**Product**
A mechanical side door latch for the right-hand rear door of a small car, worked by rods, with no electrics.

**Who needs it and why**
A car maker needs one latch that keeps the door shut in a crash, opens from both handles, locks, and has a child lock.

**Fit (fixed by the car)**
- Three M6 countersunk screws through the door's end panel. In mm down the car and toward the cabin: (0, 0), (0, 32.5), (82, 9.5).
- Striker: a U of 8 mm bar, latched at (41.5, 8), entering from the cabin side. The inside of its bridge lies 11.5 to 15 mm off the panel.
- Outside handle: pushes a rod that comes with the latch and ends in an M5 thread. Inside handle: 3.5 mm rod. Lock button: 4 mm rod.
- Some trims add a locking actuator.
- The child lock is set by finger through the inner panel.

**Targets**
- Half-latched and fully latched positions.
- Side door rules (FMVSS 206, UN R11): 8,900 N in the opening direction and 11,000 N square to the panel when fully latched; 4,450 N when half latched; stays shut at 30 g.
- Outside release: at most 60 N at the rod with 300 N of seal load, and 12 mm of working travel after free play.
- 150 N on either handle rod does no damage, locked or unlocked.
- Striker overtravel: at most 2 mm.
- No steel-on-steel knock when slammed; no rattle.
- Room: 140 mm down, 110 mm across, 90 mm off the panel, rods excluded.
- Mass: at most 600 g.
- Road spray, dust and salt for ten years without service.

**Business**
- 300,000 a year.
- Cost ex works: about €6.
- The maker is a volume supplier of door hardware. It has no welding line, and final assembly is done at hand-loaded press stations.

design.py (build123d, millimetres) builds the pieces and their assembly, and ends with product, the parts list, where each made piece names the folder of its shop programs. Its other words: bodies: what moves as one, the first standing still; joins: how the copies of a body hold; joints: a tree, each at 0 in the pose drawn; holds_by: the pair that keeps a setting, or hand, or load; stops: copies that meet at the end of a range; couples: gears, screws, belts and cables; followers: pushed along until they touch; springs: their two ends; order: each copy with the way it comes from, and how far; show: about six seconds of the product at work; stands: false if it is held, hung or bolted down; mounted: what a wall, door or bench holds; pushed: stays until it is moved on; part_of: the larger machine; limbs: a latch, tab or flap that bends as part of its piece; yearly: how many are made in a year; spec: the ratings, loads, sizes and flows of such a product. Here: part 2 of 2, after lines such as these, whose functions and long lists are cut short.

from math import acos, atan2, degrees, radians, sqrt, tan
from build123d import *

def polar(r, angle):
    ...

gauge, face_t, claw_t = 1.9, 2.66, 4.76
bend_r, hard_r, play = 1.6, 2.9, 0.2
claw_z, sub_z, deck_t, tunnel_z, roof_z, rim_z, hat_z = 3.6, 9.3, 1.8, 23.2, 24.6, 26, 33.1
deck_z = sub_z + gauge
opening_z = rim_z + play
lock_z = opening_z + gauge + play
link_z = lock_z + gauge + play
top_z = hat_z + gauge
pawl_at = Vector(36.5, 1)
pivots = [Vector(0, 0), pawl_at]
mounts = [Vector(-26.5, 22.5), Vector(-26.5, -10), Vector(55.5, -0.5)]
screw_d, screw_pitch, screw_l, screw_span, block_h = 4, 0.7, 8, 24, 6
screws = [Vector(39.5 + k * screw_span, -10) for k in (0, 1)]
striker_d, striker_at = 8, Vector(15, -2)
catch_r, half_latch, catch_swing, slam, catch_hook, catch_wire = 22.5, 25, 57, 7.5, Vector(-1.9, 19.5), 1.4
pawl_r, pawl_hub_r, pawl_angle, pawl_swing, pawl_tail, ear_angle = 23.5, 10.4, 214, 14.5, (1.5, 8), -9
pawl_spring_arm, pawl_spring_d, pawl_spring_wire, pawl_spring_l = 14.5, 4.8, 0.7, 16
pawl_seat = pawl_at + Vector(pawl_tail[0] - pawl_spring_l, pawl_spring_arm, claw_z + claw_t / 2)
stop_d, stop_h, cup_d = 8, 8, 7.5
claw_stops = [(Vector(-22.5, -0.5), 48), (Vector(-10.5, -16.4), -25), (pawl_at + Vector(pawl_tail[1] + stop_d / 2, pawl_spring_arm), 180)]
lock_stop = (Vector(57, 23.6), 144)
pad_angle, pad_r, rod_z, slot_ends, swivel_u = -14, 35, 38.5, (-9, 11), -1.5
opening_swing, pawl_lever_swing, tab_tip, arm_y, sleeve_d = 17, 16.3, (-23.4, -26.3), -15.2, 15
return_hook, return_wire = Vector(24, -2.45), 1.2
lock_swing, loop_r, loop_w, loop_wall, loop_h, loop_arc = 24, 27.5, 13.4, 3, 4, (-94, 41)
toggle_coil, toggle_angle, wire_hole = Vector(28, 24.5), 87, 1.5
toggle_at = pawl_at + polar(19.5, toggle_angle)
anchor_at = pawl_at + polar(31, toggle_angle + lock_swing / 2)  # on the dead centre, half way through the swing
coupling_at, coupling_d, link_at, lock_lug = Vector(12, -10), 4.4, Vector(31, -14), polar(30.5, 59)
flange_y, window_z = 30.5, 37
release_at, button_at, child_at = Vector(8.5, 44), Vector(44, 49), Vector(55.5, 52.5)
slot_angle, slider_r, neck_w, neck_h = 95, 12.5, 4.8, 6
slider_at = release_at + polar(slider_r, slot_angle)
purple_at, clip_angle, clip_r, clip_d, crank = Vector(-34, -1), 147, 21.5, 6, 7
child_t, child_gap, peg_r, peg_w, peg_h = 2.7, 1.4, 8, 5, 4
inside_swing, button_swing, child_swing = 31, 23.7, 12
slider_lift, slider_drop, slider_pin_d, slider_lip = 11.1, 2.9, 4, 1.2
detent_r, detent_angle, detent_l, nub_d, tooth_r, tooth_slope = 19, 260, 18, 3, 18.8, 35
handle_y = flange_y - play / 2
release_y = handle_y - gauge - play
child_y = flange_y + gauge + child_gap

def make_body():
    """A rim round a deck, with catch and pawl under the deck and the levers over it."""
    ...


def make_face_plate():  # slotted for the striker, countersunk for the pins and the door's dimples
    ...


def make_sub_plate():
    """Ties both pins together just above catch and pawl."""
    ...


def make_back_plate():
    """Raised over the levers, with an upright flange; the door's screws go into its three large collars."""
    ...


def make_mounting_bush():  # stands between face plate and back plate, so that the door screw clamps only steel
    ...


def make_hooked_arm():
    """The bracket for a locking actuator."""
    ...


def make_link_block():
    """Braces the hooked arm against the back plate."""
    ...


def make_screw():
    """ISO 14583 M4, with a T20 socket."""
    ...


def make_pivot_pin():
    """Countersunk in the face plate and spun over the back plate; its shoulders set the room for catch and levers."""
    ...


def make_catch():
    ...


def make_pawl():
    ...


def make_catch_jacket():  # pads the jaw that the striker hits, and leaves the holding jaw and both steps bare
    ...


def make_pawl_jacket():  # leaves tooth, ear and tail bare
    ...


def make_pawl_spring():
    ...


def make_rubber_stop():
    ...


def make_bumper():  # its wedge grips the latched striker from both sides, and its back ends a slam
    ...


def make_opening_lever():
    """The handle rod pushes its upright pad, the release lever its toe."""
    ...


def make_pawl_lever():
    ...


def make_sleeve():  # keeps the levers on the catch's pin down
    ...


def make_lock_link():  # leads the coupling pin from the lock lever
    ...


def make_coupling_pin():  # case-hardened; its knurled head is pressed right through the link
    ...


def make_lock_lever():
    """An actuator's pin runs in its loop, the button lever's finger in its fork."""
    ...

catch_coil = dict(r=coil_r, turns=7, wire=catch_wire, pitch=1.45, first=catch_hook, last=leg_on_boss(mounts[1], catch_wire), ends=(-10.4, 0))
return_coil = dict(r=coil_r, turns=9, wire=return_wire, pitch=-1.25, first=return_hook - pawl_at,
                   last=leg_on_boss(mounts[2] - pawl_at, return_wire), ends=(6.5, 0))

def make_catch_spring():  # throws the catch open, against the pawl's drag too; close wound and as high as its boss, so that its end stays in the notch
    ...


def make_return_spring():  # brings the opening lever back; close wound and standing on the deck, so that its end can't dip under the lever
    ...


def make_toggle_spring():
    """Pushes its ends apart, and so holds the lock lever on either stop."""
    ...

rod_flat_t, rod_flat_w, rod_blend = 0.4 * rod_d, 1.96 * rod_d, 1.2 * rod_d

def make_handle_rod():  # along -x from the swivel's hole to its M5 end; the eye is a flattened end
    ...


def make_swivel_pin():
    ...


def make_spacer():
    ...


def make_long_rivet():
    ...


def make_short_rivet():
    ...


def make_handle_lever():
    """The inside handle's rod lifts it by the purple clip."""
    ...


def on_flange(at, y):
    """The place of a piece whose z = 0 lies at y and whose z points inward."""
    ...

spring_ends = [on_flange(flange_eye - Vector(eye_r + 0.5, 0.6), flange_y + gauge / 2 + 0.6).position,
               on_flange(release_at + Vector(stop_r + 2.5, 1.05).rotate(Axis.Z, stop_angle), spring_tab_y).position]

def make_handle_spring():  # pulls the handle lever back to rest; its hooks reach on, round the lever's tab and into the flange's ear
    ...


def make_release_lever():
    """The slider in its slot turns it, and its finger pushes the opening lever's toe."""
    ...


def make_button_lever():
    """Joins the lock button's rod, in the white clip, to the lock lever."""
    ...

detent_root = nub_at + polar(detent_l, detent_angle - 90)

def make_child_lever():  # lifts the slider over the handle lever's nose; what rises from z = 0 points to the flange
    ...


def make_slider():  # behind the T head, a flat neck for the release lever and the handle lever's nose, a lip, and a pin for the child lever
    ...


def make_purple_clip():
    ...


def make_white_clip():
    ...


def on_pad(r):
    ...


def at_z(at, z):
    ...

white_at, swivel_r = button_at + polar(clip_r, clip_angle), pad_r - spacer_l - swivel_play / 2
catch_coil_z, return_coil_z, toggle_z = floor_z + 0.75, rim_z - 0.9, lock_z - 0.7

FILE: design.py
if __name__ == "__main__":
    pin, bush, stop, screw, long_rivet = make_pivot_pin(), make_mounting_bush(), make_rubber_stop(), make_screw(), make_long_rivet()
    assembly = Compound(children=[
        Location() * make_body(),  # Body-1
        Location() * make_face_plate(),  # Face plate-1
        Pos(0, 0, sub_z) * make_sub_plate(),  # Sub plate-1
        Location() * make_back_plate(),  # Back plate-1
        *[Pos(at) * pin for at in pivots],  # Pivot pin
        *[Pos(at_z(at, face_t)) * bush for at in mounts],  # Mounting bush

        Pos(0, 0, rim_z - gauge) * make_hooked_arm(),  # Hooked arm-1
        Pos(at_z(screws[0], top_z)) * make_link_block(),  # Link block-1
        *[Pos(at_z(at, top_z + block_h)) * screw for at in screws],  # Screw
        Pos(0, 0, claw_z) * make_catch(),  # Catch-1
        Pos(0, 0, claw_z) * make_catch_jacket(),  # Catch jacket-1
        Pos(at_z(pawl_at, claw_z)) * make_pawl(),  # Pawl-1
        Pos(at_z(pawl_at, claw_z)) * make_pawl_jacket(),  # Pawl jacket-1
        Pos(pawl_seat) * Rot(0, 90, 0) * make_pawl_spring(),  # Pawl spring-1
        *[Pos(at_z(at, deck_z - stop_h)) * stop for at, _ in claw_stops],  # Rubber stop
        Pos(at_z(lock_stop[0], roof_z - stop_h)) * stop,  # Rubber stop-4
        Pos(0, 0, deck_z) * make_bumper(),  # Bumper-1
        Pos(0, 0, catch_coil_z) * make_catch_spring(),  # Catch spring-1
        Pos(at_z(pawl_at, return_coil_z)) * make_return_spring(),  # Return spring-1
        Pos(0, 0, opening_z) * make_opening_lever(),  # Opening lever-1
        Pos(0, 0, lock_z) * make_pawl_lever(),  # Pawl lever-1
        Pos(0, 0, link_z - play / 2) * make_sleeve(),  # Sleeve-1
        Pos(at_z(pawl_at, lock_z)) * make_lock_lever(),  # Lock lever-1
        Pos(at_z(coupling_at, link_z)) * make_lock_link(),  # Lock link-1
        Pos(at_z(coupling_at, link_z)) * make_coupling_pin(),  # Coupling pin-1
        Pos(at_z(toggle_coil, toggle_z)) * make_toggle_spring(),  # Toggle spring-1
        on_pad(swivel_r - rod_flat_t / 2) * make_handle_rod(),  # Handle rod-1
        on_pad(swivel_r) * Rot(90, 0, 0) * make_swivel_pin(),  # Swivel pin-1
        on_pad(swivel_r) * Rot(90, 0, 0) * make_spacer(),  # Spacer-1
        on_flange(release_at, handle_y) * make_handle_lever(),  # Handle lever-1
        Plane(spring_ends[0], z_dir=spring_ends[1] - spring_ends[0]).location * make_handle_spring(),  # Handle spring-1
        on_flange(release_at, release_y) * make_release_lever(),  # Release lever-1
        on_flange(button_at, handle_y) * make_button_lever(),  # Button lever-1
        on_flange(child_at, child_y) * make_child_lever(),  # Child lever-1
        on_flange(slider_at, release_y - gauge - play) * Rot(0, 0, slot_angle - 90) * make_slider(),  # Slider-1
        on_flange(release_at, flange_y) * long_rivet,  # Long rivet-1
        on_flange(child_at, flange_y + gauge) * Rot(180, 0, 0) * long_rivet,  # Long rivet-2
        on_flange(button_at, flange_y) * make_short_rivet(),  # Short rivet-1
        on_flange(release_at + purple_at, handle_y) * Rot(-90, -15, 0) * make_purple_clip(),  # Purple clip-1
        on_flange(white_at, handle_y - crank - gauge) * Rot(-90, -58, 180) * make_white_clip(),  # White clip-1
    ])

UP, DOWN, OUT, IN = (0, 0, 1), (0, 0, -1), (0, 1, 0), (0, -1, 0)
STRONG, HARD, WIRE, ACETAL, NYLON = "structural steel S355", "steel C45", "cold-heading steel C10C", "acetal (POM)", "PA6-GF30"
ZINC, YELLOW, DARK, WHITE = "zinc steel", "#b09c48 zinc steel", "#554d44 zinc steel", "#d6d6cb plastic"
pad_out, slot_way = polar(1, pad_angle - 90), Vector(1, 0, 0).rotate(Axis.Y, -slot_angle)
rod_travel, slider_point = [u - swivel_u for u in slot_ends], on_flange(slider_at, release_y).position
bushes, rubbers = [f"Mounting bush-{n}" for n in (1, 2, 3)], ["Bumper-1", *[f"Rubber stop-{n}" for n in (1, 2, 3, 4)]]
jaw_point = at_z(striker_at + Vector(0, striker_d / 2 + play), claw_z + claw_t / 2)


def made(material, finish, *names, **more):
    return {name: {"folder": name.lower().replace(" ", "_"), "material": material, "finish": finish, **more} for name in names}


def hinge(name, moves, at, axis, span, on="frame", **more):
    return {"name": name, "type": "hinge", "on": on, "moves": moves, "at": at, "axis": axis, "range": span, **more}


def put(way, *copies, travel=35):
    return {"put": copies, "from": way, "travel": travel}


product = {
    "name": "Car side door latch",
    "yearly": 300000,
    "pieces": {
        **made(ACETAL, "#c4c4b2 plastic", "Body"),
        **made(HARD, "#38383a zinc steel", "Face plate"), **made(HARD, YELLOW, "Opening lever", "Pawl lever"),
        **made(HARD, ZINC, "Sub plate"), **made(STRONG, YELLOW, "Back plate", "Hooked arm"),
        **made(STRONG, DARK, "Handle lever", "Release lever", "Button lever"), **made("mild steel S235", DARK, "Handle rod"),
        **made("alloy steel 42CrMo4", DARK, "Catch", "Pawl"), **made("case-hardening steel 16MnCr5", ZINC, "Pivot pin", set=True),
        **made(WIRE, ZINC, "Swivel pin", set=True), **made(WIRE, DARK, "Long rivet", "Short rivet", set=True), **made(WIRE, DARK, "Mounting bush"),
        **made("case-hardening steel 16MnCr5", DARK, "Coupling pin"), **made("TPE", "black plastic", "Catch jacket", "Pawl jacket"),
        **made("spring steel", DARK, "Catch spring", "Pawl spring", "Return spring", "Toggle spring", "Handle spring"),
        **made(NYLON, "#b8ae7c plastic", "Link block"), **made(NYLON, WHITE, "Lock lever", "Child lever", "Slider"),
        **made(ACETAL, WHITE, "Lock link", "Sleeve", "White clip"), **made(ACETAL, "#9668a0 plastic", "Purple clip"),
        **made(ACETAL, "#80786a plastic", "Spacer"), **made("rubber NBR", "black rubber", "Rubber stop", "Bumper"),
        "Screw": {"bought": "six-lobe pan head screw ISO 14583 M4x8 with locking patch", "material": "steel", "finish": DARK, "grams": 1.6,
                  "threads": [{"male": True, "d": screw_d, "pitch": screw_pitch, "from": [0, 0, 0], "to": [0, 0, -screw_l]}]}},
    # The door's three screws go into the back plate, and draw it, the bushes and the face plate onto the door
    "part_of": "car door", "stands": False, "mounted": ["Face plate-1", "Back plate-1"],
    "bodies": {"frame": ["Body-1"], "catch": ["Catch-1", "Catch jacket-1"], "pawl": ["Pawl-1", "Pawl jacket-1"],
               "pawl lever": ["Pawl lever-1"], "opening lever": ["Opening lever-1"],
               "rod": ["Handle rod-1", "Swivel pin-1", "Spacer-1"], "lock lever": ["Lock lever-1"], "link": ["Lock link-1", "Coupling pin-1"],
               "button lever": ["Button lever-1", "White clip-1"], "handle lever": ["Handle lever-1", "Purple clip-1"],  # a clip turns in its hole
               "release lever": ["Release lever-1"], "slider": ["Slider-1"], "child lever": ["Child lever-1"]},
    "joins": [*[[rivet, "Back plate-1", "stake"] for rivet in ("Pivot pin-1", "Pivot pin-2", "Long rivet-1", "Long rivet-2", "Short rivet-1")],
              ["Catch jacket-1", "Catch-1", "overmould"], ["Pawl jacket-1", "Pawl-1", "overmould"],
              [bushes[2], "Hooked arm-1", "press"], *[[plug, "Body-1", "press"] for plug in rubbers],
              ["Swivel pin-1", "Handle rod-1", "stake"], ["Coupling pin-1", "Lock link-1", "press"],
              ["Purple clip-1", "Handle lever-1", "snap"], ["White clip-1", "Button lever-1", "snap"]],
    "joints": [
        hinge("outside", "opening lever", (0, 0, opening_z), UP, [0, opening_swing]),
        # The rod also swivels on its pin: the door's handle holds its far end, and without that it drops onto the body's rim
        {"name": "rod", "type": "slide", "on": "opening lever", "moves": "rod", "at": on_pad(pad_r).position, "axis": polar(1, pad_angle),
         "range": rod_travel, "holds_by": "hand"},
        hinge("pawl lever", "pawl lever", (0, 0, lock_z), UP, [0, pawl_lever_swing]),
        hinge("pawl", "pawl", at_z(pawl_at, claw_z), UP, [0, pawl_swing]),
        # Only opening needs a handle: the striker turns the catch shut with both at rest
        hinge("catch", "catch", (0, 0, claw_z), UP, [-slam, catch_swing], after={"outside": opening_swing - 1}, holds_by=["Pawl-1", "Catch-1"]),
        hinge("lock", "lock lever", at_z(pawl_at, lock_z), UP, [0, lock_swing], holds_by=["Toggle spring-1", "Lock lever-1"]),
        hinge("link", "link", at_z(link_at, link_z), UP, [-48, 0], on="lock lever"),
        hinge("button", "button lever", on_flange(button_at, handle_y).position, OUT, [0, button_swing]),
        hinge("inside", "handle lever", on_flange(release_at, handle_y).position, OUT, [0, inside_swing]),
        hinge("release", "release lever", on_flange(release_at, release_y).position, OUT, [0, inside_swing]),
        hinge("child lock", "child lever", on_flange(child_at, child_y).position, OUT, [0, child_swing], holds_by=["Child lever-1", "Back plate-1"]),
        {"name": "slider", "type": "slide", "on": "release lever", "moves": "slider", "at": slider_point, "axis": slot_way, "range": [0, slider_lift]}],
    "couples": [{"follows": "slider", "drive": "child lock", "ratio": slider_lift / child_swing, "between": ["Slider-1", "Child lever-1"]}],  # pin in slot
    "limbs": [{"name": "detent", "of": "Child lever-1", "box": [[detent_root.X + 1.5, -detent_r - nub_d, -child_t - 1], [0, -14, 4]],
               "at": on_flange(child_at + detent_root, child_y).position, "axis": OUT, "range": [0, 5]}],
    "followers": [{"joint": "lock", "between": ["Lock lever-1", "Button lever-1"], "pushed": True},  # an actuator drives the button in turn
                  {"joint": "detent", "between": ["detent", "Back plate-1"], "toward": -1},
                  {"joint": "release", "between": ["Slider-1", "Handle lever-1"], "pushed": True},
                  {"joint": "outside", "between": ["Opening lever-1", "Release lever-1"], "pushed": True},
                  {"joint": "link", "between": ["Coupling pin-1", "Opening lever-1"], "pushed": True},
                  {"joint": "pawl lever", "between": ["Pawl lever-1", "Coupling pin-1"], "toward": -1},  # by the pawl's spring
                  {"joint": "pawl", "between": ["Pawl-1", "Catch-1", "Pawl lever-1"], "toward": -1}],
    "stops": [{"joint": joint, "at": at, "between": pair} for joint, ends, *pair in [
        ("outside", [0], "Opening lever-1", "Back plate-1"), ("outside", [opening_swing], "Opening lever-1", "Lock lever-1"),
        ("pawl lever", [0], "Pawl lever-1", "Back plate-1"), ("rod", rod_travel, "Swivel pin-1", "Opening lever-1"),
        ("catch", [catch_swing], "Catch-1", "Rubber stop-1"), ("catch", [-slam], "Catch-1", "Rubber stop-2"), ("pawl", [0], "Pawl-1", "Rubber stop-3"),
        ("lock", [0], "Lock lever-1", "Rubber stop-4"), ("lock", [lock_swing], "Lock lever-1", "Body-1"),
        ("inside", [0, inside_swing], "Handle lever-1", "Back plate-1"),
        ("child lock", [0, child_swing], "Child lever-1", "Back plate-1")] for at in ends],
    "springs": [{"copy": "Pawl spring-1", "from": ["frame", pawl_seat], "to": ["pawl", pawl_seat + Vector(pawl_spring_l, 0)]},
                {"copy": "Catch spring-1", "from": ["frame", at_z(catch_coil["last"], 25)], "to": ["catch", at_z(catch_hook, 4)]},
                {"copy": "Return spring-1", "from": ["frame", at_z(pawl_at + return_coil["last"], 14)], "to": ["opening lever", at_z(return_hook, 31)]},
                {"copy": "Toggle spring-1", "from": ["frame", at_z(anchor_at, 21)], "to": ["lock lever", at_z(toggle_at, 30)]},
                {"copy": "Handle spring-1", "from": ["frame", spring_ends[0]], "to": ["handle lever", spring_ends[1]]}],

    "order": [
        {"put": ["Body-1"]}, put(DOWN, *rubbers[:4]), put(DOWN, *bushes), put(DOWN, "Sub plate-1"),
        *[{"group": claw.lower(), "steps": [{"put": [f"{claw}-1"]}, put(UP, f"{claw} jacket-1")]} for claw in ("Pawl", "Catch")],
        put(DOWN, "@pawl"), put(DOWN, "@catch"), put(DOWN, "Pawl spring-1"),
        put(DOWN, "Face plate-1"), put(DOWN, "Pivot pin-1", "Pivot pin-2"),
        # The return spring's lower leg goes behind the bush's boss; its upper end is held wound until the opening lever lies against its post
        put(UP, "Catch spring-1", "Return spring-1", "Toggle spring-1", "Rubber stop-4"),
        {"group": "opening lever", "steps": [{"put": ["Opening lever-1"]}, put(pad_out, "Swivel pin-1"),
                                             put(-pad_out, "Spacer-1", travel=8), put(-pad_out, "Handle rod-1", travel=8)]},
        put(UP, "@opening lever"), put(UP, "Pawl lever-1", "Lock lever-1"), put(UP, "Sleeve-1"),
        {"group": "link", "steps": [{"put": ["Lock link-1"]}, put(UP, "Coupling pin-1")]}, put(UP, "@link"), put(UP, "Hooked arm-1"),
        {"group": "release lever", "steps": [{"put": ["Release lever-1"]}, {"put": ["Slider-1"], "path": [slot_way * -slider_drop, (0, -15, 0)]}]},
        {"group": "back plate", "steps": [
            {"put": ["Back plate-1"]}, {"put": ["Handle lever-1"], "path": [(0, -11, 0), (0, 0, 50)]},
            {"put": ["@release lever"], "path": [(0, -4, 0), (0, 0, 50)]}, {"put": ["Button lever-1"], "path": [(0, -1, 0), (0, 0, 50)]},
            put(IN, "Long rivet-1", "Short rivet-1", travel=20), put(OUT, "Child lever-1"), put(OUT, "Long rivet-2"), put(OUT, "Handle spring-1")]},
        put(UP, "@back plate", travel=60), put(UP, "Link block-1"), put(UP, "Screw-1", "Screw-2"), put(OUT, "Purple clip-1"), put(IN, "White clip-1")],
    "show": [{"move": move, "seconds": seconds} for move, seconds in [
        # Opened from outside, and shut again
        ({"rod": rod_travel[1]}, 0.3), ({"outside": opening_swing}, 0.4), ({"catch": catch_swing}, 0.3), ({"outside": 0}, 0.3), ({"catch": 0}, 0.8),
        # Locked, the outside handle swings idle
        ({"button": button_swing}, 0.4), ({"outside": opening_swing}, 0.3), ({"outside": 0}, 0.3), ({"button": 0, "rod": 0}, 0.4),
        # Opened from inside, and shut again
        ({"inside": inside_swing}, 0.5), ({"catch": catch_swing}, 0.3), ({"inside": 0, "release": 0, "outside": 0}, 0.4), ({"catch": 0}, 0.6),
        # With the child lock on, the inside handle swings idle
        ({"child lock": child_swing}, 0.3), ({"inside": inside_swing}, 0.3), ({"inside": 0}, 0.3), ({"child lock": 0}, 0.3)]],
    "spec": {"mates": [["Back plate-1", "M6"], ["Handle rod-1", "M5"]],
             "work": [{"drive": handle, "by": "hand", "out": "pawl", "travel": 11} for handle in ("outside", "inside")],
             # A side door latch's rated crash loads on the fork, and a hand's full force on each lever
             "loads": [{"on": "Catch-1", "newtons": 8900, "way": OUT, "at": jaw_point}, {"on": "Catch-1", "newtons": 11000, "way": DOWN, "at": jaw_point},
                       *[{"joint": joint, "newtons": force} for joint, force in (("outside", 150), ("inside", 150), ("button", 60), ("child lock", 50))]]},
}
